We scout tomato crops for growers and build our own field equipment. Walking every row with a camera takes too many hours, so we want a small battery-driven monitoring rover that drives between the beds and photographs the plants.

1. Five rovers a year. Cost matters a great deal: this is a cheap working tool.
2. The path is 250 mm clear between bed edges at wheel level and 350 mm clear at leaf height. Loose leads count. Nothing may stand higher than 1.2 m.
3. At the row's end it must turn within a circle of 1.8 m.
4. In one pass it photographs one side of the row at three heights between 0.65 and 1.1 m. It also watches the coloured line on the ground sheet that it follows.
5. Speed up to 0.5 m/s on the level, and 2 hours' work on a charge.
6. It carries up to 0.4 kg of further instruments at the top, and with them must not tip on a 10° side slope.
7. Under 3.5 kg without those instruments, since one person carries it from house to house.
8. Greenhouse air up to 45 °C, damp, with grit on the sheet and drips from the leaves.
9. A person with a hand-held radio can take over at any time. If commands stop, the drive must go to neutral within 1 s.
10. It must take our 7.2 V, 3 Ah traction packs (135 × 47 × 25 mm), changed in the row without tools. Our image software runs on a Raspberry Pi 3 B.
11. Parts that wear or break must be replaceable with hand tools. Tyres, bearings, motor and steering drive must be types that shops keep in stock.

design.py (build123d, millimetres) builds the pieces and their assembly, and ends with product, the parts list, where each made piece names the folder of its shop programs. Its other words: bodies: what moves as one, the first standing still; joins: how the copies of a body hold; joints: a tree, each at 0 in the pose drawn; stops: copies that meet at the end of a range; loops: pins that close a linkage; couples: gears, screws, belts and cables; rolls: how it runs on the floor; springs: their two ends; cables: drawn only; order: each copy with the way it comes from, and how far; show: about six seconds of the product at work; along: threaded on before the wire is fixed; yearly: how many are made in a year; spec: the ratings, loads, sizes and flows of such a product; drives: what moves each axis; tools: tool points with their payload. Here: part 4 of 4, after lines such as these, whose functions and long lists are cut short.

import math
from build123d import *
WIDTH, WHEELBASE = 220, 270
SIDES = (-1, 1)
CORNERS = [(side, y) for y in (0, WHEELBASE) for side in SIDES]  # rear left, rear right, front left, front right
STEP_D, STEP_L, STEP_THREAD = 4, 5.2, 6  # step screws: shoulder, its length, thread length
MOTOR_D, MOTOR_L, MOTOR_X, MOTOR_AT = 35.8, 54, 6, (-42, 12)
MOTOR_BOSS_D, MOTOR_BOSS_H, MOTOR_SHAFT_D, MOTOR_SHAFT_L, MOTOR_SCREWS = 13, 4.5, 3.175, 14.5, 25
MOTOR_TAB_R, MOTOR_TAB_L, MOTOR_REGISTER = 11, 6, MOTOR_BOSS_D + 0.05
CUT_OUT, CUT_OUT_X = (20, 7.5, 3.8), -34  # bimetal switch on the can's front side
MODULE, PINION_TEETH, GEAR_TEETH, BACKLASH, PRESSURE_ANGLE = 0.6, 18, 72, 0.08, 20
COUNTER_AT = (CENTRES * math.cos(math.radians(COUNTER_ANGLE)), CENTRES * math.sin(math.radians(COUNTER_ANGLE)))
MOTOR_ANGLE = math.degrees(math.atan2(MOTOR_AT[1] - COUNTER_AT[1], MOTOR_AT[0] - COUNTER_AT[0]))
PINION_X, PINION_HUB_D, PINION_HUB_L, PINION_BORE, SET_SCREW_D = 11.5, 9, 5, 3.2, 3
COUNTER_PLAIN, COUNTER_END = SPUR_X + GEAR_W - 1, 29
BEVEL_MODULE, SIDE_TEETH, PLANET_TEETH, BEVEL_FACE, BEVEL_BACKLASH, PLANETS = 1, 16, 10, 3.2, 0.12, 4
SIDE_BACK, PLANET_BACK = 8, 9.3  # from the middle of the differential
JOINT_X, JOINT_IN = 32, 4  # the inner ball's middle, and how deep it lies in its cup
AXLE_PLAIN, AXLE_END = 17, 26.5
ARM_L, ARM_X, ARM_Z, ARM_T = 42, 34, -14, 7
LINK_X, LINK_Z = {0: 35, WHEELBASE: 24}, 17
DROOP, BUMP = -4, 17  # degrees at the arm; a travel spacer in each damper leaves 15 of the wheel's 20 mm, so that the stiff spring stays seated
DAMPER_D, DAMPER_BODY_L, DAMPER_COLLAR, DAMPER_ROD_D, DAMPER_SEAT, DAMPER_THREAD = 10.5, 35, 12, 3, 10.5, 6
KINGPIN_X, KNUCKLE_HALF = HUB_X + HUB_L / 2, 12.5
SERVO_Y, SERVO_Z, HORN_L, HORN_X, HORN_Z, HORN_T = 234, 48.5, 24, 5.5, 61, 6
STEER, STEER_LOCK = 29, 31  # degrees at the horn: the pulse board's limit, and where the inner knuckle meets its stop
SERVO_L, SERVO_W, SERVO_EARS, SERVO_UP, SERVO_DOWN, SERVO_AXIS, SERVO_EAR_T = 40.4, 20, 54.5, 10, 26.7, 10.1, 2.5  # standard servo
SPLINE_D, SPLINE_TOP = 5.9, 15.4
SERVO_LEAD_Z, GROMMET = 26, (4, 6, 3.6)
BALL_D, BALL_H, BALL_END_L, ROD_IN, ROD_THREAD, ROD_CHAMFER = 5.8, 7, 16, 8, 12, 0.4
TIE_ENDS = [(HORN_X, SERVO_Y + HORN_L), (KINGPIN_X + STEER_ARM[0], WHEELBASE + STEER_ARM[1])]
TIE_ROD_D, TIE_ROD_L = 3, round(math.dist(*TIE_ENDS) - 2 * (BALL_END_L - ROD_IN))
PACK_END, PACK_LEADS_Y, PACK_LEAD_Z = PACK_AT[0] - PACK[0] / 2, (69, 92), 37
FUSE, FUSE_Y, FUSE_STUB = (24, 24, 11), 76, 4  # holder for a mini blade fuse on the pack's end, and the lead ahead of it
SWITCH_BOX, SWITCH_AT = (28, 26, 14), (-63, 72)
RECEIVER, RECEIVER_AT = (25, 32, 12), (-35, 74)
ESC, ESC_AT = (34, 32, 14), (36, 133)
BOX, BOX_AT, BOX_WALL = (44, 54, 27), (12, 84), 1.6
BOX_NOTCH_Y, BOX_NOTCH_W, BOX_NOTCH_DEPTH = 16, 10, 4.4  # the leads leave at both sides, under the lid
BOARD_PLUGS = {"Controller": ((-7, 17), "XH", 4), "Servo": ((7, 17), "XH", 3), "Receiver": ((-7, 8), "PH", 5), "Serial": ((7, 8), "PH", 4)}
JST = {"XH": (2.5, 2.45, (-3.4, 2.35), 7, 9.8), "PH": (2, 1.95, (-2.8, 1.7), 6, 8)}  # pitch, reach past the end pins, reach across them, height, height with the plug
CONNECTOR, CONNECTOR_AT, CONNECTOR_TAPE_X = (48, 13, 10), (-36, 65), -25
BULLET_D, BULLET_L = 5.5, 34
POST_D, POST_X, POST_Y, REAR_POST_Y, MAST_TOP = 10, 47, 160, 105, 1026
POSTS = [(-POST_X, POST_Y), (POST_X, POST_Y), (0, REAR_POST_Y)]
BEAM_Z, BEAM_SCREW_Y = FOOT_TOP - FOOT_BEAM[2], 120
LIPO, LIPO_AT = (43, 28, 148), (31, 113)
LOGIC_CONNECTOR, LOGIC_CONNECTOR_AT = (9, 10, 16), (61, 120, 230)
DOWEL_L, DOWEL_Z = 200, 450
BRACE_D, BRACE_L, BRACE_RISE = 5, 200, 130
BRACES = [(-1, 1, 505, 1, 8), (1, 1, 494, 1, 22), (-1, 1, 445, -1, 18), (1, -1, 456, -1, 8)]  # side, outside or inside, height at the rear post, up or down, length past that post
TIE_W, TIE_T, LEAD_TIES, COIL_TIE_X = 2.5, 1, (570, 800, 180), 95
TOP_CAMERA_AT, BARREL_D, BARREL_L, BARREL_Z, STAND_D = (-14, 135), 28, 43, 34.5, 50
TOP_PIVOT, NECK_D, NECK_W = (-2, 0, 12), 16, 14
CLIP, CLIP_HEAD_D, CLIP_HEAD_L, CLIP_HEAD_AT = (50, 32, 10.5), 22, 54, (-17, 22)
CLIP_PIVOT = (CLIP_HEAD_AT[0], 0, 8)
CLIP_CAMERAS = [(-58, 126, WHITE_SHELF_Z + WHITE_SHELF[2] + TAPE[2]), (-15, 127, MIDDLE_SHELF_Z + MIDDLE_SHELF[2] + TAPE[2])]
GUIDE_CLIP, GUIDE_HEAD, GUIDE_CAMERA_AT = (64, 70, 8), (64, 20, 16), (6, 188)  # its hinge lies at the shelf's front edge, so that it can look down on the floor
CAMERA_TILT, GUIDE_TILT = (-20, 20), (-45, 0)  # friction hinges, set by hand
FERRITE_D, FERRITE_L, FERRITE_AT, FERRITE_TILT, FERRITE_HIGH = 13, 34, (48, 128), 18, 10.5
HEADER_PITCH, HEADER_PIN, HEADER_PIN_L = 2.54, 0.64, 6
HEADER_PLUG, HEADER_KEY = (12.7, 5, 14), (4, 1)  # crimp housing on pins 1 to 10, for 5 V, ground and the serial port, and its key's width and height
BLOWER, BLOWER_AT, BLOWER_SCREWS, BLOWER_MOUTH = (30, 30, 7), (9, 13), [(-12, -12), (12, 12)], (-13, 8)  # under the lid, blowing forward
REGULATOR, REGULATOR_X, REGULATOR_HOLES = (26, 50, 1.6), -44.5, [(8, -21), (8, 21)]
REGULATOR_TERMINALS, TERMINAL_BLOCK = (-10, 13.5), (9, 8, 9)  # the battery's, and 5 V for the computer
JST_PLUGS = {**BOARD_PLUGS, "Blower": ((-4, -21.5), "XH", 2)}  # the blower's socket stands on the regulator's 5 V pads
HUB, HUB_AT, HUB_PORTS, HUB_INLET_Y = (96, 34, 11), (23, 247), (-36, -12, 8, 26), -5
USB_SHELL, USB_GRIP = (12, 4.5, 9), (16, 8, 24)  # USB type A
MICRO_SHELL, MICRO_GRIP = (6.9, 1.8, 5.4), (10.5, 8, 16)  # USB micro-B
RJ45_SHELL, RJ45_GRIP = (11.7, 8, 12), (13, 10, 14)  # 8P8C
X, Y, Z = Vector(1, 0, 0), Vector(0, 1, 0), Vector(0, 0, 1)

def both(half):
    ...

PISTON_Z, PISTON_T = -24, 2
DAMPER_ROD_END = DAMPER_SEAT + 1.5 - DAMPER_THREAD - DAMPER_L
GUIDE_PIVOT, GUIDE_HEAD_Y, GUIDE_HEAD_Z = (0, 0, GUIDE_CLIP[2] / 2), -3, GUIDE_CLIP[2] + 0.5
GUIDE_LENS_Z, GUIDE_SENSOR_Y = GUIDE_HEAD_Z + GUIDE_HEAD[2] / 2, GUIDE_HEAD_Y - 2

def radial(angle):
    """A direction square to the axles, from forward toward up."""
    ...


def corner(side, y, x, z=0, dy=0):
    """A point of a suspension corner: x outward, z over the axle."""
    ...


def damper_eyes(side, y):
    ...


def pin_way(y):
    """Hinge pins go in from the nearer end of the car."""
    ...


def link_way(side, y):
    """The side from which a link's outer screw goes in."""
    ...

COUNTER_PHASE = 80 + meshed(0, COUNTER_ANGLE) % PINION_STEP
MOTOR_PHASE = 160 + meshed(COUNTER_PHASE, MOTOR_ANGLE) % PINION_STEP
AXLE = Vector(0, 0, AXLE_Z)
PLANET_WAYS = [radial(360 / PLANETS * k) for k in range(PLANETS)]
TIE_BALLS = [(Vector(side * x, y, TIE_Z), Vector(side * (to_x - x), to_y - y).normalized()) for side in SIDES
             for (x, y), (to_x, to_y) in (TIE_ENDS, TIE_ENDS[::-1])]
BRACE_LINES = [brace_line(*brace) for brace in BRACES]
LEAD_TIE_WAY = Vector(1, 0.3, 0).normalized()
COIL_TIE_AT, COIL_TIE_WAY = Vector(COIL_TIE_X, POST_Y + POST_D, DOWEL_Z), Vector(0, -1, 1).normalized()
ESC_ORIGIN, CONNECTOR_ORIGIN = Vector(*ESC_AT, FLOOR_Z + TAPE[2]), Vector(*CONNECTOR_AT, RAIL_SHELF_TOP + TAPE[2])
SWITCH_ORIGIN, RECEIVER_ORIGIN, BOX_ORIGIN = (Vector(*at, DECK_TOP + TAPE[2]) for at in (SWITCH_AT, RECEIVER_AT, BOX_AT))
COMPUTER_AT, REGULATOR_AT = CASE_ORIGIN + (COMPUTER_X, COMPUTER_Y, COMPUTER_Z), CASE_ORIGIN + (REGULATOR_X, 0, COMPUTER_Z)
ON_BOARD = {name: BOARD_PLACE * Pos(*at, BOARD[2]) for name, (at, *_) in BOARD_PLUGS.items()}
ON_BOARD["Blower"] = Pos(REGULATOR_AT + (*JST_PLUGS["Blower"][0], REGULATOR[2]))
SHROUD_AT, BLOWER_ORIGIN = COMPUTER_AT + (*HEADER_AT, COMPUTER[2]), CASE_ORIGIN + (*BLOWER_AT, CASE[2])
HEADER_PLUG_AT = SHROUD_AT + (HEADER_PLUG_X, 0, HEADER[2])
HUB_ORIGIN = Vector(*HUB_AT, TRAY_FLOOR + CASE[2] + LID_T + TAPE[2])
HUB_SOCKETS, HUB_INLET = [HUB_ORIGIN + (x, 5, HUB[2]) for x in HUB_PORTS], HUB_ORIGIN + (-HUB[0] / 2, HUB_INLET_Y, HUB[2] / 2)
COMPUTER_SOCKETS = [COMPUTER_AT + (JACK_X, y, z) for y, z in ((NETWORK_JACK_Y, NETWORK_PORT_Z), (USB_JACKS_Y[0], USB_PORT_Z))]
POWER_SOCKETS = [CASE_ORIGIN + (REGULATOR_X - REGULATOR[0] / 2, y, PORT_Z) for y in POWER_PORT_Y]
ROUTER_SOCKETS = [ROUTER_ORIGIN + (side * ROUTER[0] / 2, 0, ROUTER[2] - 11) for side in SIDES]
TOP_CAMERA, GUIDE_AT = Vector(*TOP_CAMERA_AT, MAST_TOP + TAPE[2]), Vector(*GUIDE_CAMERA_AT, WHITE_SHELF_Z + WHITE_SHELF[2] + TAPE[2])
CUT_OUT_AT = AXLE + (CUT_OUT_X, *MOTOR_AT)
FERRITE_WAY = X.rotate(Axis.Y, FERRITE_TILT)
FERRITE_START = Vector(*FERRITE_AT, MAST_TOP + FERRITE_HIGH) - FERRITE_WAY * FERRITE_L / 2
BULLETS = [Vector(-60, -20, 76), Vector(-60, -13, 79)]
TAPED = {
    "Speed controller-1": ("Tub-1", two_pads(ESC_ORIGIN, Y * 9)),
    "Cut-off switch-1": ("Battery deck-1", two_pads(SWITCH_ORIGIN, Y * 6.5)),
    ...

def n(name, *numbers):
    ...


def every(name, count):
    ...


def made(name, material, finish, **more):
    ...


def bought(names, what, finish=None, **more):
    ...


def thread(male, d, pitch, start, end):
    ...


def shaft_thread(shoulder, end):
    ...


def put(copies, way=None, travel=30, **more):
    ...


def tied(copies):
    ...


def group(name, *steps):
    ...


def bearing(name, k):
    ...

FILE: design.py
def pads_of(unit):
    owners = [name for name, (_, places) in TAPED.items() for _ in places]
    return [f"Tape pad-{k}" for k, name in enumerate(owners, 1) if name == unit]


def taped(unit, *with_it, out=None):
    """Sticks the pads down and sets the unit, or the group that holds it, on them; out is its way in under a shelf."""
    copies = list(with_it) if with_it and with_it[0].startswith("@") else [unit, *with_it]
    return [put(pads_of(unit), Z, 5), put(copies, path=[[0, 0, 3], list(out)]) if out else put(copies, Z, 30)]


def joint(name, kind, on, moves, at, axis, **more):
    return {"name": name, "type": kind, "on": on, "moves": moves, "at": list(at), "axis": list(axis), **more}


BLACK, GREY, STEEL, SHAFT_STEEL = "black plastic", "grey plastic", "blackened steel", "free-cutting steel 11SMnPb30"
MOTOR = "brushed DC motor 540, 80 turns, 7.2 V, 5500 rpm, 0.11 N m and 9 A at stall, with suppression capacitors"
SERVO = "hobby servo standard 55 g, metal gears, potentiometer, 6 V, 1 N m"
DAMPER, BALL_END = "oil damper 1:10, 55 mm between eyes, with travel spacer", "ball end M3 with 5.8 mm pivot ball"
SMALL, LARGE = "ball bearing MR115-ZZ 5 x 11 x 4", "ball bearing 6700-ZZ 10 x 15 x 4"
TOP_WEBCAM, CLIP_WEBCAM, GUIDE_WEBCAM = "USB webcam on round stand, 5 V 0.25 A", "USB clip webcam, 5 V 0.2 A", "USB bar webcam, 5 V 0.2 A"
RED_STRAP, USB_LEAD = "hook-and-loop cinch strap 30 x 330 with buckle", "USB plug, USB-A, moulded on a 3.5 mm cable, 2 A"
POWER_LEAD = "USB plug, micro-B, moulded on a 3.5 mm lead from USB-A, 1.8 A"

pieces = {
    **made("Tub", "PA12", BLACK), **made("Gear case left", "PA12", BLACK), **made("Gear case right", "PA12", BLACK),
    **made("Gear cover", "PA12", "#34363c plastic"),
    **made("Motor guard", "PA12", BLACK), **made("Rear tower", "PA12", GREY), **made("Front tower", "PA12", BLACK), **made("Bumper", "PA12", BLACK),
    **made("Lower arm", "PA12", BLACK), **made("Upper link", "PA12", BLACK), **made("Rear upright", "PA12", BLACK),
    **made("Hub carrier left", "PA12", BLACK), **made("Hub carrier right", "PA12", BLACK), **made("Knuckle left", "PA12", BLACK),
    **made("Knuckle right", "PA12", BLACK),
    **made("Rim", "PA12", "white plastic"), **made("Battery deck", "ABS", "#45464a plastic"), **made("Battery gate", "PA12", BLACK),
    **made("Rail", "PA12", GREY), **made("Pedestal", "PA12", BLACK),
    **made("Differential case", "PA12", "white plastic"),
    **made("Spur gear", "acetal (POM)", "white plastic"), **made("Differential gear", "acetal (POM)", "white plastic"),
    **made("Countershaft", SHAFT_STEEL, STEEL, threads=shaft_thread(COUNTER_PLAIN, COUNTER_END)),
    **made("Cross pin", "steel C45", "steel"), **made("Drive cup", "stainless steel 303", "steel"), **made("Drive shaft", SHAFT_STEEL, STEEL),
    **made("Rear axle", "stainless steel 303", "steel", threads=shaft_thread(AXLE_PLAIN, AXLE_END)),
    **made("Front axle", "stainless steel 303", "steel", threads=shaft_thread(AXLE_PLAIN, AXLE_END)),
    **made("Tie rod", "stainless steel 304", "steel", threads=[thread(True, 3, 0.5, [0, 0, 0], [ROD_THREAD, 0, 0]),
        thread(True, 3, 0.5, [TIE_ROD_L - ROD_THREAD, 0, 0], [TIE_ROD_L, 0, 0])]),
    **made("Spring", "spring steel", "#f0682a paint"), **made("Carrier post", "acetal (POM)", BLACK),
    **made("Board box", "PETG", "#f0eee4 plastic"), **made("Board box lid", "PETG", "#f0eee4 plastic"), **made("Pulse board", "FR4", "green"),
    **made("Lid pane", "acrylic", "#8a8458 plastic"),
    **made("Saddle", "PETG", "#7fcdb8 plastic"), **made("Tray", "PETG", "#a8d030 plastic"), **made("Computer case", "PETG", "#80183f plastic"),
    **made("Computer lid", "PETG", "#80183f plastic"), **made("Header shroud", "PA12", BLACK),
    **made("Top camera hood", "PETG", BLACK), **made("Clip camera hood", "PETG", "white plastic"), **made("Guide camera hood", "PETG", BLACK),
    **made("Router hood", "PETG", "white plastic"),
    **made("Front post", "ash", "ash"), **made("Rear post", "ash", "ash"), **made("Cross dowel", "ash", "ash"), **made("Brace", "bamboo", "bamboo"),
    **made("Foot bar", "ash", "ash"), **made("Foot beam", "ash", "ash"), **made("Middle shelf", "plywood", "maple"), **made("Top deck", "plywood", "maple"),
    **made("White shelf", "foam", "white plastic"), **made("Drip shelf", "foam", "white plastic"),  # rigid polystyrene foam
    **bought(["Cover screw", "Gearbox screw", "Servo screw", "Deck screw", "Pedestal screw"], "TAPPING 2.9x9.5"),
    **bought(["Guard screw", "Tower screw", "Bumper screw", "Ball screw", "Rail screw", "Carrier post screw", "Tray screw"], "TAPPING 2.9x13"),
    **bought("Socket screw", "TAPPING 2.9x19"), **bought(["Case screw", "Mast screw"], "TAPPING 2.9x25"), **bought(["Differential screw", "Shroud screw"], "TAPPING 2.2x9.5"),
    **bought(["Board screw", "Computer screw", "Blower screw"], "TAPPING 2.2x6.5"), **bought("Mast washer", "ISO7089 M3"), **bought("Case pin", "ISO2338 3x10"),
    **bought("Post screw", "WOOD 2.5x16"), **bought("Beam screw", "WOOD 2.5x25"), **bought("Motor screw", "ISO7045 M3x25"),
    **bought("Horn screw", "ISO7045 M3x8"), **bought("Set screw", "ISO4026 M3x3"),
    **bought(["Spur nut", "Wheel nut"], "ISO10511 M4"), **bought(["Spur washer", "Wheel washer"], "ISO7089 M4"),
    **bought(["Spur pin", "Wheel pin"], "ISO2338 2x10"), **bought("Cup pin", "ISO2338 2x8"), **bought("Tie rod nut", "ISO4035 M3"),
    **bought("Shaft pin", "slotted spring pin ISO 8752 2 x 10, heavy duty, 2.82 kN", "oiled spring steel", material="spring steel", grams=0.15, flexible=True),
    **bought("Inner hinge pin", "headed hinge pin 3 x 41, grooved", STEEL, material="steel"),
    **bought("Outer hinge pin", "headed hinge pin 3 x 21, grooved", STEEL, material="steel"),
    **bought("Hinge clip", "DIN6799 2.3", flexible=True),
    **bought(["Inner link screw", "Outer link screw", "Upper damper screw", "Lower damper screw", "Kingpin"],
             "step screw, shoulder 4 x 5.2, tapping thread 2.9 x 6", STEEL, material="steel",
             threads=[thread(True, 2.9, -1.1, [0, 0, -STEP_L], [0, 0, -STEP_L - STEP_THREAD])]),
    **bought([f"{name} bearing {ring}" for name in ("Countershaft", "Wheel") for ring in ("inner", "outer")], SMALL, "steel", material="steel"),
    **bought(["Differential bearing inner", "Differential bearing outer"], LARGE, "steel", material="steel"),
    **bought("Side shim", "shim ring 5 x 10 x 0.15, steel, DIN 988", "steel", material="steel"),
    **bought("Planet shim", "shim ring 3 x 6 x 0.15, steel, DIN 988", "steel", material="steel"),
    # Spares that are sold for 1:10 buggies
    **bought("Side gear", "bevel gear for a differential, module 1, 16 teeth, 5 mm bore with pin slot", "steel", material="sintered steel"),
    **bought("Planet gear", "bevel pinion for a differential, module 1, 10 teeth, 3 mm bore", "steel", material="sintered steel"),
    **bought("Pinion", "motor pinion, module 0.6, 18 teeth, for a 3.175 shaft", STEEL, material="steel",
             threads=[thread(False, 3, 0.5, [PINION_HUB_D / 2, 0, PINION_HUB_L / 2], [PINION_BORE / 2, 0, PINION_HUB_L / 2])]),
    **bought("Wheel hexagon", "wheel hexagon 12 x 6, for a 5 mm axle with a 2 mm pin", "aluminium", material="aluminium"),
    **bought("Damper foot", "damper rod end with spring seat, for a 3 mm rod", BLACK, material="PA6"),
    **bought("Motor", MOTOR, "zinc steel", material="steel", grams=165,
             threads=[thread(False, 3, 0.5, [side * MOTOR_SCREWS / 2, 0, 0], [side * MOTOR_SCREWS / 2, 0, -3]) for side in SIDES]),
    **bought("Motor shaft", MOTOR, "steel", material="steel"),
    **bought("Motor cut-out", "bimetal thermal cut-out 20 x 7.5 x 3.8, opens at 75 C, resets itself, 10 A", "steel", material="steel", grams=2),
    **bought("Servo case", SERVO, BLACK, material="PA6-GF30", grams=54),
    **bought("Servo output", SERVO, "brass", material="brass", grams=1, threads=[thread(False, 3, 0.5, [0, 0, SPLINE_TOP], [0, 0, SPLINE_TOP - 6])]),
    **bought("Servo saver", "servo saver horn, 25-tooth spline", "white plastic", material="PA6", grams=6),
    **bought("Ball end", BALL_END, BLACK, material="PA6", grams=0.6, threads=[thread(False, 3, 0.5, [BALL_END_L, 0, 0], [BALL_END_L - ROD_IN - 1, 0, 0])]),
    **bought("Pivot ball", BALL_END, "steel", material="steel"),
    **bought("Damper body", DAMPER, "#d8c840 plastic", material="PA6", grams=6),
    **bought("Damper rod", DAMPER, "steel", material="steel", grams=2,
             threads=[thread(True, 3, -0.5, [0, 0, DAMPER_ROD_END], [0, 0, DAMPER_ROD_END + DAMPER_THREAD])]),
    **bought("Tyre", "block tyre 76 x 30 for a 52 mm rim", "black rubber", material="rubber", grams=34),
    **bought("Traction battery", "NiMH battery pack, 6 cells, 7.2 V 3 Ah", "#d2cc28 plastic", material="PVC", grams=350),
    **bought("Logic battery", "lithium polymer battery pack 7.4 V 5 Ah, with protection board and thermistor", "#38348c plastic", material="PVC", grams=310),
    **bought("Speed controller", "brushed motor speed controller 7.2 V 40 A, splash-proof, with brake and 6 V 3 A servo supply", BLACK, material="ABS", grams=45),
    **bought("Pack fuse", "in-line fuse holder, splash-proof, with 15 A mini blade fuse", BLACK, material="PVC", grams=6),
    **bought("Cut-off switch", "latching cut-off switch 20 A with voltmeter, splash-proof", GREY, material="ABS", grams=16),
    **{f"{name} {half}": {"bought": f"JST {series} {kind}, {poles} poles, keyed", "finish": "natural white nylon", "material": "pa66"}
       for name, (_, series, poles) in JST_PLUGS.items() for half, kind in (("socket", "board header"), ("plug", "crimp plug"))},
    **bought("Receiver", "radio control receiver 2.4 GHz, 3 channels, splash-proof, fail-safe: no pulses without its transmitter, 6 V 0.04 A", "#c8c8cc plastic", material="ABS", grams=10),
    **bought("Battery connector", "keyed two-pole battery connector pair, 15 A", "white plastic", material="PA6", grams=7),
    **bought("Logic connector", "keyed two-pole battery connector pair, 5 A", "white plastic", material="PA6", grams=2),
    **bought("Bullet connector", "bullet connector pair 4 mm in clear sleeves, 15 A", "#b4b2a4 plastic", material="PVC", grams=2),
    **bought("Computer", "single-board computer 85 x 56, Raspberry Pi 3 B, 5 V 0.7 A", "#1f6a38 plastic", material="FR4", grams=45),
    **bought("Heat sink", "heat sink 14 x 14 x 10 with thermal adhesive tape", "aluminium", material="aluminium"),
    **bought("Blower", "blower fan 30 x 30 x 7, 5 V 0.1 A, 2 m3/h", BLACK, material="PBT-GF30", grams=6),
    **bought("Header plug", "polarised socket housing 2 x 5, 2.54 mm pitch, 14 high, with centre key and crimp contacts, 3 A", BLACK, material="pa66", grams=1),
    **bought("Regulator", "step-down regulator module 7.4 V to 5 V 3 A, fused, two USB sockets, screw terminals", "#20409a plastic", material="FR4", grams=22),
    **bought("USB hub", "powered USB hub, 4 ports, 5 V 2 A, with micro-B power inlet", "#55555e plastic", material="ABS", grams=45),
    **bought("Router", "pocket wireless router, 5 V 0.4 A, with micro-B power inlet", "#e070b0 plastic", material="ABS", grams=115),
    **bought("Top camera stand", TOP_WEBCAM, BLACK, material="ABS", grams=45),
    **bought("Top camera", TOP_WEBCAM, BLACK, material="ABS", grams=25), **bought("Top camera board", TOP_WEBCAM, "#1f6a38 plastic", material="FR4", grams=4),
    **bought("Top camera lens", TOP_WEBCAM, BLACK, material="PC", grams=3),
    **bought("Clip camera clip", CLIP_WEBCAM, "white plastic", material="ABS", grams=27),
    **bought("Clip camera", CLIP_WEBCAM, "white plastic", material="ABS", grams=18),
    **bought("Clip camera board", CLIP_WEBCAM, "#1f6a38 plastic", material="FR4", grams=3),
    **bought("Clip camera lens", CLIP_WEBCAM, BLACK, material="PC", grams=2),
    **bought("Guide camera clip", GUIDE_WEBCAM, "#1c1b24 plastic", material="ABS", grams=43),
    **bought("Guide camera", GUIDE_WEBCAM, "#1c1b24 plastic", material="ABS", grams=22),
    **bought("Guide camera board", GUIDE_WEBCAM, "#1f6a38 plastic", material="FR4", grams=3),
    **bought("Guide camera lens", GUIDE_WEBCAM, BLACK, material="PC", grams=2),
    **bought("Ferrite", "ferrite sleeve 13 x 34, moulded on the camera's lead", BLACK, material="PVC", grams=12),
    **bought("Black USB plug", USB_LEAD, BLACK, material="PVC", grams=7), **bought("White USB plug", USB_LEAD, "white plastic", material="PVC", grams=7),
    **bought("Grey USB plug", USB_LEAD, "#aaa6a8 plastic", material="PVC", grams=7),
    **bought("Blue USB plug", USB_LEAD, "#8e9cc8 plastic", material="PVC", grams=7),
    **bought("Router power plug", POWER_LEAD, "#8e9cc8 plastic", material="PVC", grams=3), **bought("Hub power plug", POWER_LEAD, BLACK, material="PVC", grams=3),
    **bought("Network plug", "RJ45 plug with boot, on a patch lead", "#8e9cc8 plastic", material="PC", grams=4),
    **bought(["Brace tie", "Dowel tie", "Lead tie", "Ferrite tie"], "cable tie 2.5 x 100, nylon, 80 N", "natural white nylon", material="pa66",
             grams=0.3, flexible=True),
    **bought("Coil tie", "cable tie 2.5 x 100, nylon, 80 N", BLACK, material="pa66", grams=0.3, flexible=True),
    **bought("Tape pad", "self-adhesive hook-and-loop pads 24 x 12, a mated pair", "black fabric", material="pa66", grams=0.3),
    **bought("Rubber band", "rubber band 8 x 2", "black rubber", material="rubber", grams=4),
    **bought("Red strap", RED_STRAP, "#c01c3a fabric", material="fabric", grams=8), **bought("Buckle", RED_STRAP, BLACK, material="acetal (POM)", grams=1),
    **bought("Black strap", "hook-and-loop strap 50 x 200", "black fabric", material="fabric", grams=9),
}

# The motor screws, the horn screw and the pinion's set screw are fitted with thread lock; the gears and drive cups with grease.
bodies = {
    "frame": ["Tub-1"],
    "motor rotor": ["Motor shaft-1", "Pinion-1", "Set screw-1"],
    "countershaft": ["Countershaft-1", "Spur gear-1", "Spur pin-1", "Spur washer-1", "Spur nut-1", *every("Countershaft bearing inner", 2)],
    "differential": ["Differential case-1", "Differential gear-1", *every("Differential screw", 4), *every("Cross pin", 2),
                     *every("Differential bearing inner", 2)],
    **{f"planet {k}": [f"Planet gear-{k}", f"Planet shim-{k}"] for k in range(1, PLANETS + 1)},
    "servo horn": ["Servo output-1", "Servo saver-1", "Horn screw-1", *n("Pivot ball", 1, 3), *n("Ball screw", 1, 3)],
}
joints = [
    joint("drive", "hinge", "frame", "differential", AXLE, -X),
    joint("countershaft", "hinge", "frame", "countershaft", AXLE + (0, *COUNTER_AT), -X),
    joint("motor", "hinge", "frame", "motor rotor", AXLE + (PINION_X, *MOTOR_AT), -X),
    *(joint(f"planet {k}", "hinge", "differential", f"planet {k}", AXLE + way * 7, way) for k, way in enumerate(PLANET_WAYS, 1)),
    # The pulse board ends the servo's travel 2 degrees short of the stops, with the inner wheel at 30 degrees and the outer at 23.
    joint("steering", "hinge", "frame", "servo horn", (0, SERVO_Y, HORN_Z), Z, range=both(STEER_LOCK)),
]
# Each camera: its pieces' name and number, its foot, and the place, axis and range of the hinge by which it is aimed
CAMERAS = {
    "top camera": ("Top camera", 1, "stand", TOP_CAMERA + TOP_PIVOT, Y, CAMERA_TILT),
    "upper clip camera": ("Clip camera", 1, "clip", Vector(CLIP_CAMERAS[0]) + CLIP_PIVOT, Y, CAMERA_TILT),
    "lower clip camera": ("Clip camera", 2, "clip", Vector(CLIP_CAMERAS[1]) + CLIP_PIVOT, Y, CAMERA_TILT),
    "guide camera": ("Guide camera", 1, "clip", GUIDE_AT + GUIDE_PIVOT, X, GUIDE_TILT),
}
for name, (piece, k, foot, at, axis, tilt) in CAMERAS.items():
    bodies[name] = [f"{piece}{part}-{k}" for part in ("", " board", " lens", " hood")]
    joints.append(joint(name, "hinge", "frame", name, at, axis, range=tilt, holds_by=[f"{piece}-{k}", f"{piece} {foot}-{k}"]))
TIE_TILT = [int(end * ARM_L / math.dist(*TIE_ENDS)) for end in (DROOP, BUMP)]  # as the wheel falls and rises
RATIO, BEVEL_RATIO = GEAR_TEETH / PINION_TEETH, SIDE_TEETH / PLANET_TEETH
couples = [
    {"follows": "countershaft", "drive": "drive", "ratio": -RATIO, "between": ["Countershaft-1", "Differential gear-1"]},
    {"follows": "motor", "drive": "countershaft", "ratio": -RATIO, "between": ["Pinion-1", "Spur gear-1"]},
    *({"follows": f"planet {k}", "drive": "left side gear", "ratio": -BEVEL_RATIO, "between": [f"Planet gear-{k}", "Side gear-1"]}
      for k in range(1, PLANETS + 1)),
    {"follows": "right side gear", "drive": "planet 1", "ratio": 1 / BEVEL_RATIO, "between": ["Side gear-2", "Planet gear-1"]},
]
joins = [
    ["Spur pin-1", "Countershaft-1", "press"], ["Countershaft bearing outer-1", "Gear case left-1", "press"],
    ["Countershaft bearing outer-2", "Gear case right-1", "press"],
    *([ring, "Countershaft-1", "press"] for ring in every("Countershaft bearing inner", 2)),
    ["Differential bearing outer-1", "Gear case left-1", "press"], ["Differential bearing outer-2", "Gear case right-1", "press"],
    ["Differential bearing inner-1", "Differential gear-1", "press"], ["Differential bearing inner-2", "Differential case-1", "press"],
    *([pin, "Gear case right-1", "press"] for pin in every("Case pin", 2)), ["Motor cut-out-1", "Motor-1", "glue"],
    # Each half of a pad is stuck on by its own adhesive; a unit peels off between the halves and frees the screws below
    *([pad_, other, "glue"] for unit, (base, _) in TAPED.items() for pad_ in pads_of(unit) for other in (base, unit)),
    ["Pack fuse-1", "Traction battery-1", "glue"], ["Heat sink-1", "Computer-1", "glue"], ["Lid pane-1", "Board box lid-1", "glue"],
    *([f"{piece} hood-{k}", f"{piece}-{k}", "glue"] for piece, k, *_ in CAMERAS.values()),
    *([f"{name} socket-1", "Pulse board-1", "solder"] for name in BOARD_PLUGS), ["Blower socket-1", "Regulator-1", "solder"],
    ["Board box lid-1", "Board box-1", "snap"], ["Computer lid-1", "Computer case-1", "snap"], ["Battery gate-1", "Tub-1", "snap"],
    ["Header plug-1", "Header shroud-1", "snap"],
    ["Rear post-1", "Foot beam-1", "glue"], ["Foot beam-1", "Foot bar-1", "glue"],
    *([shelf_, post, "glue"] for shelf_ in ("Drip shelf-1", "Middle shelf-1", "White shelf-1", "Top deck-1") for post in ("Front post-1", "Front post-2", "Rear post-1")),
    *([f"Dowel tie-{k}", other, "tie"] for k in (1, 2) for other in ("Cross dowel-1", f"Front post-{k}")),
    *([f"Brace tie-{2 * k - 1 + end}", other, "tie"] for k, (side, *_) in enumerate(BRACES, 1)
      for end, post in enumerate(("Rear post-1", f"Front post-{1 + (side > 0)}")) for other in (f"Brace-{k}", post)),
    *([tie, "Front post-2", "tie"] for tie in every("Lead tie", len(LEAD_TIES))), ["Coil tie-1", "Cross dowel-1", "tie"],
    ["Ferrite tie-1", "Ferrite-1", "tie"], ["Ferrite tie-1", "Top deck-1", "tie"],
    # The straps close by hook and loop, and the rubber band is stretched over the posts
    *([strap, post, "tie"] for strap in ("Red strap-1", "Rubber band-1") for post in ("Front post-1", "Front post-2", "Rear post-1")),
    ["Black strap-1", "Rear post-1", "tie"], ["Black strap-1", "Logic battery-1", "tie"],
    # The plugs hold by their sockets' springs or by their own latch, and come out by hand
    *([plug, "USB hub-1", "press"] for plug in (*every("Black USB plug", 2), *every("White USB plug", 2))),
    *([f"{name} plug-1", f"{name} socket-1", "press"] for name in JST_PLUGS), ["Header plug-1", "Computer-1", "press"],
    *([plug, "Regulator-1", "press"] for plug in ("Blue USB plug-2", "Grey USB plug-1")), ["Hub power plug-1", "USB hub-1", "press"],
    *([plug, "Computer-1", "press"] for plug in ("Blue USB plug-1", "Network plug-1")),
    *([plug, "Router-1", "press"] for plug in ("Router power plug-1", "Network plug-2")),
]
loops, springs, stops, wheels, hub_groups, arm_groups = [], [], [], [], [], []

for k, (side, y) in enumerate(CORNERS, 1):
    hand = "left" if side < 0 else "right"
    name, out, up = f"{'front' if y else 'rear'} {hand}", X * side, Y * -side  # up: the axis about which an arm rises
    top, foot = damper_eyes(side, y)
    along = (top - foot).normalized()
    rings, s = (2 * k - 1, 2 * k), 1 + (side > 0)
    axle, housing = (f"Front axle-{s}", f"Knuckle {hand}-1") if y else (f"Rear axle-{s}", f"Rear upright-{s}")
    hub, carrier = (f"{name} knuckle", f"Hub carrier {hand}-1") if y else (f"{name} upright", housing)
    bodies |= {
        f"{name} arm": [f"Lower arm-{k}", f"Outer hinge pin-{k}", f"Hinge clip-{2 * k}", f"Lower damper screw-{k}"],
        f"{name} link": n("Upper link", k),
        f"{name} upright": [carrier, f"Outer link screw-{k}"],
        f"{name} damper": [f"Damper body-{k}", f"Spring-{k}"],
        f"{name} damper rod": [f"Damper rod-{k}", f"Damper foot-{k}"],
        f"{name} wheel": [axle, *n("Wheel bearing inner", *rings),
                          *(f"{piece}-{k}" for piece in ("Wheel pin", "Wheel hexagon", "Rim", "Tyre", "Wheel washer", "Wheel nut"))],
    }
    joints += [
        joint(f"{name} arm", "hinge", "frame", f"{name} arm", corner(side, y, ARM_X, ARM_Z), up, range=[DROOP, BUMP]),
        joint(f"{name} upright", "hinge", f"{name} arm", f"{name} upright", corner(side, y, ARM_X + ARM_L, ARM_Z), up, range=[-BUMP, -DROOP]),
        joint(f"{name} link", "hinge", "frame", f"{name} link", corner(side, y, LINK_X[y], LINK_Z), up, range=[DROOP, BUMP]),
        joint(f"{name} damper", "hinge", "frame", f"{name} damper", top, up),
        joint(f"{name} damper rod", "slide", f"{name} damper", f"{name} damper rod", top + along * PISTON_Z, along),
    ]
    loops += [
        {"between": [f"{name} link", f"{name} upright"], "at": list(corner(side, y, LINK_X[y] + ARM_L, LINK_Z)), "axis": list(Y)},
        {"between": [f"{name} damper rod", f"{name} arm"], "at": list(foot), "axis": list(Y)},
    ]
    stops += [{"joint": f"{name} arm", "at": end, "between": [f"Damper rod-{k}", f"Damper body-{k}"]} for end in (DROOP, BUMP)]
    springs.append({"copy": f"Spring-{k}", "from": [f"{name} damper", list(top - along * DAMPER_COLLAR)],
                    "to": [f"{name} damper rod", list(foot + along * DAMPER_SEAT)]})
    joins += [[f"Hinge clip-{r}", f"{pin} hinge pin-{k}", "snap"] for r, pin in zip(rings, ("Inner", "Outer"))]
    joins += [[f"Tyre-{k}", f"Rim-{k}", "glue"], [f"Wheel pin-{k}", axle, "press"], *([f"Wheel bearing outer-{r}", housing, "press"] for r in rings),
              *([f"Wheel bearing inner-{r}", axle, "press"] for r in rings)]
    wheels.append([f"{name} wheel", f"Tyre-{k}"])
    # No pressing force passes through the balls: the inboard bearing goes onto the bare axle by its inner ring, and into the housing by its outer ring;
    # the outboard bearing follows under a sleeve that bears on both rings, while a stepped anvil backs the axle's end and the housing.
    hub_groups += [
        group(f"{name} axle", put(axle), put(bearing("Wheel", rings[0]), out, 30)),
        group(f"{name} hub", put(housing), put(f"@{name} axle", -out, 30), put(bearing("Wheel", rings[1]), out, 25),
              put(f"Wheel pin-{k}", Y, 14), put(f"Wheel hexagon-{k}", out, 20)),
    ]
    arm_groups += [
        group(f"{name} damper", put([f"Damper body-{k}", f"Damper rod-{k}"]), put(f"Spring-{k}", -along, 45), put(f"Damper foot-{k}", -along, 10)),
        group(f"{name} arm", put(f"Lower arm-{k}"), put(f"@{name} damper", Y, 20), put(f"Lower damper screw-{k}", Y, 14)),
        put(f"@{name} arm", out, 50), put(f"Inner hinge pin-{k}", pin_way(y), 44), put(f"Hinge clip-{2 * k - 1}", -Z, 6),
        put(f"Upper damper screw-{k}", -Y, 14),
    ]
    if y:
        bodies |= {hub: [housing, *n("Kingpin", 2 * s - 1, 2 * s), f"Pivot ball-{2 * s}", f"Ball screw-{2 * s}"],
                   f"{hand} tie rod": [f"Tie rod-{s}", *n("Ball end", 2 * s - 1, 2 * s), *n("Tie rod nut", 2 * s - 1, 2 * s)]}
        joints += [
            joint(f"{hand} kingpin", "hinge", f"{name} upright", hub, corner(side, y, KINGPIN_X), Z),
            joint(f"{hand} tie rod", "ball", "servo horn", f"{hand} tie rod", *TIE_BALLS[2 * s - 2], range={"tilt": TIE_TILT, "lean": both(STEER_LOCK + 5)}),
        ]
        stops.append({"joint": "steering", "at": side * STEER_LOCK, "between": [housing, carrier]})
        loops.append({"type": "ball", "between": [f"{hand} tie rod", hub], "at": list(TIE_BALLS[2 * s - 1][0]), "axis": list(Z)})
        hub_groups += [group(f"{name} carrier", put(carrier), put(f"@{name} hub", out, 30), put(f"Kingpin-{2 * s - 1}", -Z, 14),
                             put(f"Kingpin-{2 * s}", Z, 14)), put(f"@{name} carrier", out, 30)]
    else:
        bodies |= {f"{hand} side gear": [f"Side gear-{s}", f"Side shim-{s}", f"Drive cup-{s}", f"Cup pin-{s}"],
                   f"{hand} drive shaft": [f"Drive shaft-{s}", *n("Shaft pin", 2 * s - 1, 2 * s)]}
        joints += [
            joint(f"{hand} side gear", "hinge", "differential", f"{hand} side gear", corner(side, 0, SIDE_BACK), -X),
            # Each end of the shaft is a ball that floats in its cup and is turned by its pin in the cup's slots
            joint(f"{hand} drive shaft", "ball", f"{hand} side gear", f"{hand} drive shaft", corner(side, 0, JOINT_X), out,
                  range={"lean": [DROOP, BUMP], "tilt": [DROOP, BUMP]}),
        ]
        loops.append({"type": "slot", "between": [f"{name} wheel", f"{hand} drive shaft"], "at": list(corner(side, 0, JOINT_X + ARM_L)),
                      "axis": list(Y), "along": list(X)})
        # The wheel turns with its side gear, through cup and drive shaft; that is the differential's turn only on a straight run
        couples.append({"follows": f"{name} wheel", "drive": "drive", "ratio": 1, "between": [axle, f"Shaft pin-{2 * s}"]})
        joins += [[f"Cup pin-{s}", f"Drive cup-{s}", "press"], *([pin, f"Drive shaft-{s}", "press"] for pin in n("Shaft pin", 2 * s - 1, 2 * s))]
        hub_groups += [group(f"{hand} drive shaft", put(f"Drive shaft-{s}"), put(n("Shaft pin", 2 * s - 1, 2 * s), Y, 12)),
                       put(f"@{hand} drive shaft", out, 15), put(f"@{name} hub", out, 25)]
    bodies[hub] += n("Wheel bearing outer", *rings)
    joints.append(joint(f"{name} wheel", "hinge", hub, f"{name} wheel", corner(side, y, KINGPIN_X), -X))
    hub_groups += [put(f"Outer hinge pin-{k}", pin_way(y), 24), put(f"Hinge clip-{2 * k}", -Z, 6), put(f"Outer link screw-{k}", link_way(side, y), 14)]

order = [
    group("left output", put("Differential gear-1"), put("Drive cup-1", -X), put("Side shim-1", X, 10),
          put("Cup pin-1", Y, aside={copy: [-3, 0, 0] for copy in ("Differential gear-1", "Side shim-1")}), put("Side gear-1", X, 10)),
    *(group(f"planet pair {k}", put(f"Cross pin-{k}"), *(put(f"Planet {part}-{p}", PLANET_WAYS[p - 1], 12) for p in (k, k + 2) for part in ("gear", "shim")))
      for k in (1, 2)),
    group("differential", put("Differential case-1"), put("Drive cup-2", X), put("Side shim-2", -X), put("Cup pin-2", Y), put("Side gear-2", -X),
          put("@planet pair 1", -X),
          put("@planet pair 2", -X), put("@left output", -X),
          put(every("Differential screw", 4), -X, 12), put(bearing("Differential", 1), -X), put(bearing("Differential", 2), X)),
    group("countershaft", put("Countershaft-1"), put(bearing("Countershaft", 1), -X, 10)),
    group("motor", put(["Motor-1", "Motor shaft-1"]), put("Pinion-1", X, 15), put("Set screw-1", radial(MOTOR_PHASE), 6), put("Motor cut-out-1", Y, 10)),
    group("gearbox", put("Gear case right-1"), put(every("Case pin", 2), -X, 12), put(bearing("Countershaft", 2), -X, 15),
          put("@differential", -X, 45), put("@countershaft", -X, 45),
          put("Gear case left-1", -X, 40), put(every("Case screw", 3), -X),
          put("Spur pin-1", radial(COUNTER_PHASE), 12), put("Spur gear-1", X, 25), put("Spur washer-1", X, 10), put("Spur nut-1", X, 10),
          put("Gear cover-1", X), put(every("Cover screw", 2), X, 14),
          put("@motor", -X, 50), put(every("Motor screw", 2), X, 28),
          put("Motor guard-1", -Z, 45), put(every("Guard screw", 2), -Z, 15)),
    put("Tub-1"), put("@gearbox", Z, 50), put(every("Gearbox screw", 4), -Z, 12),
    *(group(f"{end} tower", put(f"{end.title()} tower-1"), put(n("Upper link", *links), -Y, 10), put(n("Inner link screw", *links), -Y, 14))
      for end, links in (("rear", (1, 2)), ("front", (3, 4)))),
    put("@rear tower", Z, 50), put(every("Tower screw", 2), Z, 15), put("@front tower", Z), put("Bumper-1", -Z, 20), put(every("Bumper screw", 4), -Z, 15),
    *arm_groups, *hub_groups,
    put(["Servo case-1", "Servo output-1"], Z, 35), put(every("Servo screw", 4), Z, 12),
    *(group(f"{hand} tie rod", put(f"Tie rod-{s}"), *(put(part, -TIE_BALLS[e - 1][1], 14) for e in (2 * s - 1, 2 * s)
        for part in (f"Tie rod nut-{e}", [f"Ball end-{e}", f"Pivot ball-{e}"])))
      for s, hand in enumerate(("left", "right"), 1)),
    group("steering", put("Servo saver-1"), put("@left tie rod", -Z, 10), put("@right tie rod", -Z, 10), put(n("Ball screw", 1, 3), -Z, 15)),
    put("@steering", Z, 20), put("Horn screw-1", Z, 12), put(n("Ball screw", 2, 4), Z, 15),
    *taped("Speed controller-1"), put("Battery deck-1", Z, 10), put(every("Deck screw", 4), Z, 12), *taped("Cut-off switch-1"), *taped("Receiver-1"),
    group("pulse board", put("Pulse board-1"), put([f"{name} socket-1" for name in BOARD_PLUGS], Z, 10)),
    group("board box", put("Board box-1"), put("@pulse board", Z), put(every("Board screw", 4), Z)), *taped("Board box-1", "@board box"),
    put("Pedestal-1", Z, 40), put(every("Pedestal screw", 2), -Z, 12), put(every("Carrier post", 2), Z), put(every("Carrier post screw", 2), -Z, 15),
    group("mast", put("Foot bar-1"), put("Foot beam-1", -Y, 10), put("Beam screw-1", Y), put(every("Front post", 2), Y, 10),
          put(every("Post screw", 2), -Y, 20), put("Rear post-1", Z, 20), put("Drip shelf-1", Z, 770),
          *tied(["Rubber band-1"]), put("Middle shelf-1", Z, 370), put("White shelf-1", Z, 140), put("Top deck-1", Z, 10),
          put("Cross dowel-1", Y, 15), *tied(every("Dowel tie", 2)),
          *(put(f"Brace-{k}", along, BRACE_L) for k, (_, along, _) in enumerate(BRACE_LINES, 1)), *tied(every("Brace tie", 8)),
          put("Buckle-1", -Y, 10), *tied(["Red strap-1"])),
    put("@mast", Z, 130), put("Mast washer-1", Z, 5), put("Mast screw-1", Z, 28), put("Socket screw-1", -X, 22), put("Socket screw-2", X, 22),
    put("Rail-1", Z, 20), put("Rail screw-1", Z, 15), put("Rail screw-2", -Y, 15),
    *taped("Battery connector-1"), put(every("Bullet connector", 2), -X, 40),
    put("Logic battery-1", -Y, 40), *tied(["Black strap-1"]), put("Logic connector-1", X, 20),
    put("Saddle-1", Z), put("Tray-1", Z, 10), put(every("Tray screw", 4), Z, 15),
    group("computer lid", put("Computer lid-1"), put("Blower-1", -Z, 15), put(every("Blower screw", 2), Z, 10)),
    group("regulator", put("Regulator-1"), put("Blower socket-1", Z, 10)),
    group("computer", put("Computer case-1"), put("Computer-1", Z), put("@regulator", Z), put(every("Computer screw", 4), Z),
          put("Header shroud-1", Z), put(every("Shroud screw", 2), Z), put(["Heat sink-1", "Header plug-1", "Blower plug-1"], Z),
          put("@computer lid", Z, 15), *taped("USB hub-1")),
    *taped("Computer case-1", "@computer"), *taped("Router-1"), *taped("Router hood-1"),
    *(group(name, put([f"{piece} {foot}-{k}", *bodies[name][:-1]]), put(f"{piece} hood-{k}", Z, 10)) for name, (piece, k, foot, *_) in CAMERAS.items()),
    *taped("Top camera stand-1", "@top camera"), put("Ferrite-1", Z, 10), *tied(["Ferrite tie-1"]),
    *taped("Clip camera clip-1", "@upper clip camera", out=-X * 90), *taped("Clip camera clip-2", "@lower clip camera", out=-X * 90),
    *taped("Guide camera clip-1", "@guide camera", out=Y * 90),
    put([*every("Black USB plug", 2), *every("White USB plug", 2)], Z, 12),
    put(["Blue USB plug-2", "Grey USB plug-1", "Router power plug-1", "Hub power plug-1"], -X, 15),
    put(["Blue USB plug-1", *every("Network plug", 2)], X, 18),
    *tied([*every("Lead tie", len(LEAD_TIES)), "Coil tie-1"]), put([f"{name} plug-1" for name in BOARD_PLUGS], Z, 25),
    group("board box lid", put("Board box lid-1"), put("Lid pane-1", Z, 5)), put("@board box lid", path=[[0, 0, 5], [0, -22, 0], [0, 0, 30]]),
    group("traction pack", put("Traction battery-1"), put("Pack fuse-1", -X, 10)), put("@traction pack", -X, 160), put("Battery gate-1", -X, 30),
    *(step for k, (side, _) in enumerate(CORNERS, 1) for step in (
        group(f"wheel {k}", put(f"Rim-{k}"), put(f"Tyre-{k}", X * -side, 35)), put(f"@wheel {k}", X * side, 35),
        put(f"Wheel washer-{k}", X * side, 12), put(f"Wheel nut-{k}", X * side, 12))),
]


def cable(d, finish, first, *points, last, on="frame"):
    """A lead from first, on the body named, to last, each a point with the lead's direction there, through the points between."""
    way = [first[0], *points, last[0]]
    way = [Vector(p) for p in way]
    ways = [first[1], *((b - a).normalized() + (c - b).normalized() for a, b, c in zip(way, way[1:], way[2:])), last[1]]
    return {"d": d, "finish": finish, "through": [["frame" if k else on, list(p), list(Vector(w).normalized())] for k, (p, w) in enumerate(zip(way, ways))]}


def coil(x, step, radius, turns):
    """Spare length hung over the cross dowel, starting on the near side."""
    middle = Vector(0, POST_Y + POST_D, DOWEL_Z + POST_D / 2 + USB_D / 2 + 0.5 - radius)
    return [middle + X * (x + step * k / 6) + radial(150 - 60 * k) * radius for k in range(round(6 * turns))]


def plug_end(socket_, way, grip=USB_GRIP):
    return socket_ + way * (grip[2] + 6)


def on_board(name, pole=0):
    """The top of a JST plug, and the way into it."""
    pitch, *_, mated = JST[JST_PLUGS[name][1]]
    return ON_BOARD[name].position + (pole * pitch, 0.5 if name in BOARD_PLUGS else -0.5, mated), -Z


def off_header(pin, way, d):
    """A lead's arch, of three diameters' radius, from the header plug's cavity for an even pin over toward way and halfway down again."""
    top, out, radius = HEADER_PLUG_AT + ((pin / 2 - 3) * HEADER_PITCH, HEADER_PITCH / 2, HEADER_PLUG[2]), Vector(way).normalized(), 3.2 * d
    return (top, Z), *(top + (out * (1 - math.cos(a)) + Z * math.sin(a)) * radius for a in (math.radians(30 * k) for k in range(1, 6)))


def on_terminal(k, dy):
    """A pole of one of the regulator's terminal blocks, and the way into it."""
    return REGULATOR_AT + (REGULATOR[0] / 2 - 1, REGULATOR_TERMINALS[k] + dy, 7), -X


def in_notch(side, along):
    """Where a lead passes the board box's wall: just outside, and just inside."""
    return [BOX_ORIGIN + (side * (BOX[0] / 2 + out), BOX_NOTCH_Y + along, BOX[2] - BOX_NOTCH_DEPTH / 2) for out in (1, -4)]


def in_lead_tie(z):
    return [Vector(*POSTS[1], z + dz) + LEAD_TIE_WAY * (POST_D / 2 + 2.8) for dz in (5, -5)]


USB_D, POWER_D, SIGNAL_D, SUPPLY_D, CORE_D = 3.5, 2.4, 2, 1.6, 1.2
WHITE, RED, PALE_BLUE, BLACK_LEAD = "white plastic", "#c8405a plastic", "#8e9cc8 plastic", "black rubber"
MOTOR_TABS = [AXLE + (MOTOR_X - MOTOR_L - MOTOR_TAB_L, *MOTOR_AT) + radial(MOTOR_ANGLE) * way * MOTOR_TAB_R for way in (1, -1)]
POLES = [(RED, -1.5), (BLACK_LEAD, 1.5)]
ESC_TOP = ESC_ORIGIN.Z + ESC[2]
SWITCH_POLES = [SWITCH_ORIGIN + (x, SWITCH_BOX[1] / 2, 5) for x in (-6, 0, 6)]
CONNECTOR_POLES = [[CONNECTOR_ORIGIN + (end * CONNECTOR[0] / 2, pole * 3, CONNECTOR[2] / 2) for pole in SIDES] for end in SIDES]
FUSE_POLES = [Vector(PACK_END - out, PACK_LEADS_Y[0], PACK_LEAD_Z) for out in (FUSE[0], FUSE_STUB)]
CUT_OUT_POLES = [CUT_OUT_AT + (-CUT_OUT[0] / 2, (MOTOR_D + CUT_OUT[2]) / 2, z) for z in (1.8, -1.8)]

# Traction rail, 7.2 V from the NiMH pack, 1.5 mm2: pack, 15 A fuse at the pack's end, connector, cut-off switch, speed controller, bullet connectors, motor.
# Motor and servo together take 11 A at stall, which the fuse carries. A stalled motor is switched off by the 75 C cut-out on its can, in its black lead.
# Servo rail, 6 V 3 A from the speed controller by its signal lead to the pulse board, which feeds the servo (2 A at stall), the receiver and its own 3.3 V regulator.
# Logic rail, 7.4 V from the lithium pack over its connector to the fused regulator; 5 V 3 A from there to the computer (0.7 A) with its blower (0.1 A), the router (0.4 A) and the hub with four cameras (0.9 A).
# Router and hub take it at their micro-B inlets, the computer at pins 4 and 6 of its header through the keyed plug, and the blower at a plug of its own on the regulator.
# The computer commands the pulse board over the serial lead. The board's firmware gives pulses at 50 Hz within the limits named above, and neutral 0.5 s after the last command.
# Stop: the receiver's lead carries steering, throttle and the transmitter's run switch. That switch, a moved stick or a lost radio takes the rover from the computer,
# and it stays stopped, also after power-up, until the switch is set off and on again with the sticks centred. The cut-off switch breaks the traction rail.
cables = [
    # top camera
    cable(USB_D, BLACK_LEAD, (TOP_CAMERA + (10, 0, BARREL_Z - BARREL_D / 2), (1, 0, -0.8)), last=(FERRITE_START + FERRITE_WAY, FERRITE_WAY), on="top camera"),
    cable(USB_D, BLACK_LEAD, (FERRITE_START + FERRITE_WAY * (FERRITE_L - 1), FERRITE_WAY), FERRITE_START + FERRITE_WAY * (FERRITE_L + 8),
          (88, 138, 1012), (99, 160, 989), (103, 185, 960), (100, 202, 924), (88, 203, 889), (66, 182, 840), *in_lead_tie(LEAD_TIES[1]),
          (58, 165, 770), (55, 172, 700), (53, 173, 640), (55, 167, 600),
          *in_lead_tie(LEAD_TIES[0]), (54, 151, 520), (37, 147, 474), (26, 152, 435), (28, 167, 405), (36, 180, 372), (26, 185, 342), (-4, 185, 331),
          (-34, 188, 352), (-4, 192, 376), (26, 198, 352),
          (24, 220, 300), (13, 245, 263), last=(plug_end(HUB_SOCKETS[1], Z), -Z)),
    # guide camera
    cable(USB_D, BLACK_LEAD, (GUIDE_AT + (12, GUIDE_HEAD_Y - GUIDE_HEAD[1] / 2, GUIDE_LENS_Z), -Y), (27, 128, 942), (41, 100, 938), (54, 86, 920), (57, 86, 886), (55, 88, 830), (52, 88, 785),
          (56, 86, 727), (67, 84, 656), (77, 82, 594), (79, 82, 562),
          (59, 80, 523), (36, 80, 487), (17, 80, 451), (-2, 84, 413), (-31, 103, 385), (-55, 126, 386), (-61, 140, 412), *coil(-63, -4.5, 30, 4.5),
          (-88, 188, 396), (-82, 178, 368), (-66, 182, 340), (-60, 190, 300),
          (-88, 215, 238), (-100, 235, 212), (-78, 254, 208), (-52, 256, 238), (-29, 253, 254), last=(plug_end(HUB_SOCKETS[0], Z), -Z), on="guide camera"),
    # clip camera on the white shelf
    cable(USB_D, WHITE, (Vector(CLIP_CAMERAS[0]) + (0, 0, CLIP_HEAD_AT[1]), X), (-33, 112, 954), (0, 94, 962), (40, 105, 959), (62, 146, 946),
          (72, 186, 936), (84, 209, 918), (99, 211, 889), (109, 203, 849),
          (114, 195, 801), (111, 190, 763), (95, 185, 716), (84, 180, 661), (90, 180, 627), (123, 175, 562), (148, 172, 520), (156, 168, 496),
          (146, 160, 472), (122, 160, 458), *(COIL_TIE_AT + COIL_TIE_WAY * (POST_D / 2 + 2.5) + X * dx for dx in (5, -5)), (81, 170, 457.6),
          *coil(77, -4, 28, 1.4)[2:], (81, 184, 464.5), (98, 192, 468), (121, 196, 458), (127, 198, 434), (109, 200, 417), (102, 198, 393), (124, 192, 365), (143, 190, 330), (131, 196, 308),
          (96, 205, 303), (57, 228, 304), (36, 246, 281),
          last=(plug_end(HUB_SOCKETS[2], Z), -Z), on="upper clip camera"),
    # clip camera on the middle shelf
    cable(USB_D, WHITE, (Vector(CLIP_CAMERAS[1]) + (0, 0, CLIP_HEAD_AT[1]), X), (10, 130, 703), (38, 138, 693), (58, 141, 668), (63, 140, 630),
          (61, 138, 560), (60, 126, 480), (61, 124, 448), (62, 128, 400),
          (63, 150, 370), (64, 185, 372), (64, 208, 410), (65, 198, 446), (66, 170, 458), (67, 143, 442), (68, 140, 400), (66, 176, 360),
          (58, 212, 314), (50, 245, 268), last=(plug_end(HUB_SOCKETS[3], Z), -Z), on="lower clip camera"),
    # 5 V to the hub
    cable(USB_D, "#c4c0c0 plastic", (plug_end(POWER_SOCKETS[0], -X), -X), (-112, 227, 180), (-134, 224, 208), (-100, 204, 256), (-72, 172, 320),
          (-68, 134, 380), (-64, 132, 430), (-58, 148, 468), (-52, 174, 484),
          (-30, 186, 482), (-10, 190, 458), (-4, 205, 400), (-34, 230, 304), (-58, 240, 252), (-64, 242, 215),
          last=(plug_end(HUB_INLET, -X, MICRO_GRIP), X)),
    # hub to computer
    cable(USB_D, PALE_BLUE, (HUB_ORIGIN + (HUB[0] / 2, 0, HUB[2] / 2), X), (105, 258, 207), (140, 274, 213), (156, 262, 194),
          (136, 243, 179), last=(plug_end(COMPUTER_SOCKETS[1], X), -X)),
    # computer to router
    cable(USB_D, PALE_BLUE, (plug_end(COMPUTER_SOCKETS[0], X, RJ45_GRIP), X), (128, 226, 188), (153, 250, 205), (150, 292, 208), (126, 310, 196),
          last=(plug_end(ROUTER_SOCKETS[1], X, RJ45_GRIP), -X)),
    # 5 V to the router
    cable(USB_D, PALE_BLUE, (plug_end(POWER_SOCKETS[1], -X), -X), (-98, 260, 182), (-100, 283, 204), (-100, 311, 212), (-103, 320, 190), (-92, 309, 177),
          last=(plug_end(ROUTER_SOCKETS[0], -X, MICRO_GRIP), X)),
    # logic battery to regulator, plus and minus
    *(cable(POWER_D, finish, (Vector(LIPO_AT[0] - 6, LIPO_AT[1] + dy, BEAM_Z + LIPO[2]), Z), (33, 114 + dy, 261), (52, 118 + dy, 264),
            last=(Vector(LOGIC_CONNECTOR_AT) + (0, dy, LOGIC_CONNECTOR[2]), -Z)) for finish, dy in POLES),
    *(cable(POWER_D, finish, (Vector(LOGIC_CONNECTOR_AT) + Y * dy, -Z), (59 - dy * 0.6, 138 + dy, 209), *(at + Z.cross(LEAD_TIE_WAY) * dy * 0.8 for at in in_lead_tie(LEAD_TIES[2])),
            (60, 150 + dy, 140), (70, 132 + dy, 110), (90, 127 + dy, 96),
            (111, 134 + dy, 104), (113, 155 + dy, 134), (92, 178 + dy, 163), (66 + dy, 190 + dy, 174.5), (50 + dy * 0.8, 205 + dy, 175.3), (33, 215 + dy, 175.6),
            (10, 217 + dy, 176), (-7, 225 + dy, 172),
            last=on_terminal(0, dy)) for finish, dy in POLES),
    # 5 V from the regulator to the computer's header, plus and minus, 0.34 mm2
    *(cable(SUPPLY_D, finish, *off_header(pin, (-1, -2), SUPPLY_D), (-10.2 + dy * 0.8, 252.3 - dy * 0.8, 179), (-14 + dy * 0.4, 250.7 - dy * 1.2, 172.8),
            last=on_terminal(1, -dy * 1.2))
      for (finish, dy), pin in zip(POLES, (4, 6))),
    # blower to its plug, plus and minus; the loop lets the lid lift clear before the plug is pulled
    *(cable(CORE_D, finish, (BLOWER_ORIGIN + (-BLOWER[0] / 2, -9, dz / 2 - 3.5), -X),
            *(Vector(p) + Z * dz / 2 for p in ((-12, 242, 184.5), (-28, 245, 182), (-39, 239, 180.5), (-33, 230, 180.5), (-21, 226, 181), (-19, 217, 183))),
            (-27, 214.5, 185 + dz / 2), (-35.5 - dz * 0.6, 215, 181.5 + dz * 0.4), last=on_board("Blower", -dz / 3)) for finish, dz in POLES),
    # serial lead; it sags before the board box, so that drops fall off
    cable(SIGNAL_D, "#e0c0c8 plastic", *off_header(10, (-0.1, -1), SIGNAL_D), (0.6, 249.5, 180), (0.3, 244, 174.5), (0.5, 236, 173), (6, 226, 173), (22, 221, 173), (37, 216, 172.8),
          (48, 206, 172.5), (72, 188, 168), (83, 165, 132), (81, 139, 119), (69, 120, 101), (57, 111, 79), (46, 104, 73), *in_notch(1, 2.4),
          (20, 98, 75.5), (12, 90, 74.6), (7, 81, 74.6), last=on_board("Serial")),
    # servo, speed controller and receiver to the pulse board
    *(cable(CORE_D, finish, ((SERVO_AXIS + GROMMET[0], SERVO_Y - side * CORE_D, SERVO_LEAD_Z), X), (25, SERVO_Y - 1 - side * CORE_D, 26),
            *(Vector(p) - X * side * CORE_D * 1.3 for p in ((34, 218, 28), (32, 196, 32), (12, 175, 37), (-13, 150, 42), (-19, 122, 56), (-20, 105, 69))),
            *in_notch(-1, -2.3 - side * CORE_D * 1.1), *(Vector(p) - X * side * CORE_D * 1.3 for p in ((0, 91, 76.5), (0, 80, 76.5), (3, 71.5, 76))),
            last=on_board("Servo", -side)) for side, finish in zip((-1, 0, 1), ("#503020 plastic", RED, "#d0702a plastic"))),
    cable(SIGNAL_D, BLACK_LEAD, ((38, 120, ESC_TOP), Z), (40, 116, 53), (44, 106, 62), (43, 99, 72), *in_notch(1, -2.4), (23, 90, 77), (22, 80, 77.3),
          (20.5, 72, 76.8), last=on_board("Controller")),
    cable(SIGNAL_D, BLACK_LEAD, (RECEIVER_ORIGIN + (-5, 9, RECEIVER[2] - 5), Z), (-36, 90, 74), (-24, 101, 77), *in_notch(-1, 3), (3, 98, 77.5),
          (9, 89, 77.6), (15.5, 80.5, 76.8), last=on_board("Receiver")),
    # traction battery to its fuse and its plug, plus and minus
    cable(POWER_D, RED, ((PACK_END, PACK_LEADS_Y[0], PACK_LEAD_Z), -X), last=(FUSE_POLES[1], -X)),
    cable(POWER_D, RED, (FUSE_POLES[0], -X), (-97, 68, 49), (-101, 66, 76), (-90, 63, 103), last=(CONNECTOR_POLES[0][0], X)),
    cable(POWER_D, BLACK_LEAD, ((PACK_END, PACK_LEADS_Y[1], PACK_LEAD_Z), -X), (-82, 92, 39), (-94, 83, 66), (-87, 71, 100), last=(CONNECTOR_POLES[0][1], X)),
    # plus: connector, across the tub's floor to the cut-off switch, and back to the speed controller
    cable(POWER_D, RED, (CONNECTOR_POLES[1][0], X), (4, 70, 116), (26, 85, 125), (48, 88, 108), (59, 101, 80), (60, 116, 54), (57, 115, 32),
          (44, 114.5, 24), (20, 112, 23), (-20, 112, 23), (-48, 116, 24),
          (-63, 117, 34), (-66, 116, 50), (-68, 103, 57), last=(SWITCH_POLES[0], -Y)),
    cable(POWER_D, RED, (SWITCH_POLES[1], Y), (-62, 103, 57), (-60, 117, 50), (-55, 118, 36), (-42, 116, 28), (-18, 111, 27), (3, 111, 29),
          (13, 114, 42), (23, 120, 48), last=((32, 121, ESC_TOP), -Z)),
    # minus: connector to the speed controller, and from there to the switch's voltmeter
    cable(CORE_D, BLACK_LEAD, (SWITCH_POLES[2], Y), (-56, 103, 57), (-54, 117, 50), (-50, 118, 38), (-40, 116, 32), (-18, 111, 31), (1, 110, 32),
          (11, 113, 46), (20, 124, 49), last=((26, 124, ESC_TOP), -Z)),
    cable(POWER_D, BLACK_LEAD, (CONNECTOR_POLES[1][1], X), (4, 75, 116), (26, 89, 125), (48, 92, 108), (64, 103, 80), (57, 120, 54),
          last=((50, 121, ESC_TOP), -Z)),
    # speed controller to the motor
    *(cable(POWER_D, finish, ((43 + dx, 119, ESC_TOP), Z), (48 + dx, 112, 58), (49 + dx, 90, 77), (32 + dx, 62, 86), (10 + dx, 43, 73),
            (1 + dx, 28, 68), (-3 + dx, 14, 74), (-7 + dx, bullet.Y + 10, bullet.Z),
            bullet + X * (BULLET_L + 4), last=(bullet + X * (BULLET_L - 1), -X))
            for finish, bullet, dx in zip(("#d8d040 plastic", "#40a070 plastic"), BULLETS, (1.5, -1.5))),
    cable(POWER_D, RED, (BULLETS[0] + X, -X), (BULLETS[0] + MOTOR_TABS[0]) / 2 - X * 16, last=(MOTOR_TABS[0], X)),
    cable(POWER_D, BLACK_LEAD, (BULLETS[1] + X, -X), (-70, -15, 66), (-60, -20, 54), last=(CUT_OUT_POLES[0], X)),
    cable(POWER_D, BLACK_LEAD, (CUT_OUT_POLES[1], -X), (-57, -19, 42), (-70, -23, 42), (-68, -30, 52), last=(MOTOR_TABS[1], X)),
]

product = {
    "name": "Greenhouse tomato monitoring rover",
    "yearly": 5,
    "pieces": pieces,
    "bodies": bodies,
    "joins": joins,
    "joints": joints,
    "loops": loops,
    "stops": stops,
    "couples": couples,
    "springs": springs,
    # The motor gives 0.02 N m lasting and 0.11 at stall; 16 to 1 at 85%. Gears, wires and fuse bear that peak.
    # For the mast's sake the firmware allows 45% of the throttle: 0.67 N m at stall, and 0.5 m/s on the level.
    "drives": [
        {"joint": "drive", "by": ["Motor-1", "Motor shaft-1"], "rated": 0.27, "peak": 1.5, "speed": 750},
        {"joint": "steering", "by": ["Servo case-1", "Servo output-1"], "rated": 0.33, "peak": 1, "speed": 350},
    ],
    "tools": [{"on": "Top deck-1", "at": [*TOP_CAMERA_AT, MAST_TOP], "payload_kg": 0.4}],
    "rolls": {"along": list(Y), "wheels": wheels, "driven_by": "rear right wheel"},  # both rear wheels drive
    "cables": cables,
    "order": order,
    "show": [
        {"move": {"drive": 450}, "seconds": 2},
        {"move": {"steering": STEER, "drive": 630}, "seconds": 1},
        {"move": {"steering": -STEER, "drive": 900}, "seconds": 1.5},
        {"move": {"steering": 0, "drive": 1170}, "seconds": 1.5},
    ],
    "spec": {"size": [WIDTH, None, 1080], "grams": 3000, "volts": 7.2, "watts": 16, "run_hours": 2, "ambient": 45},
}
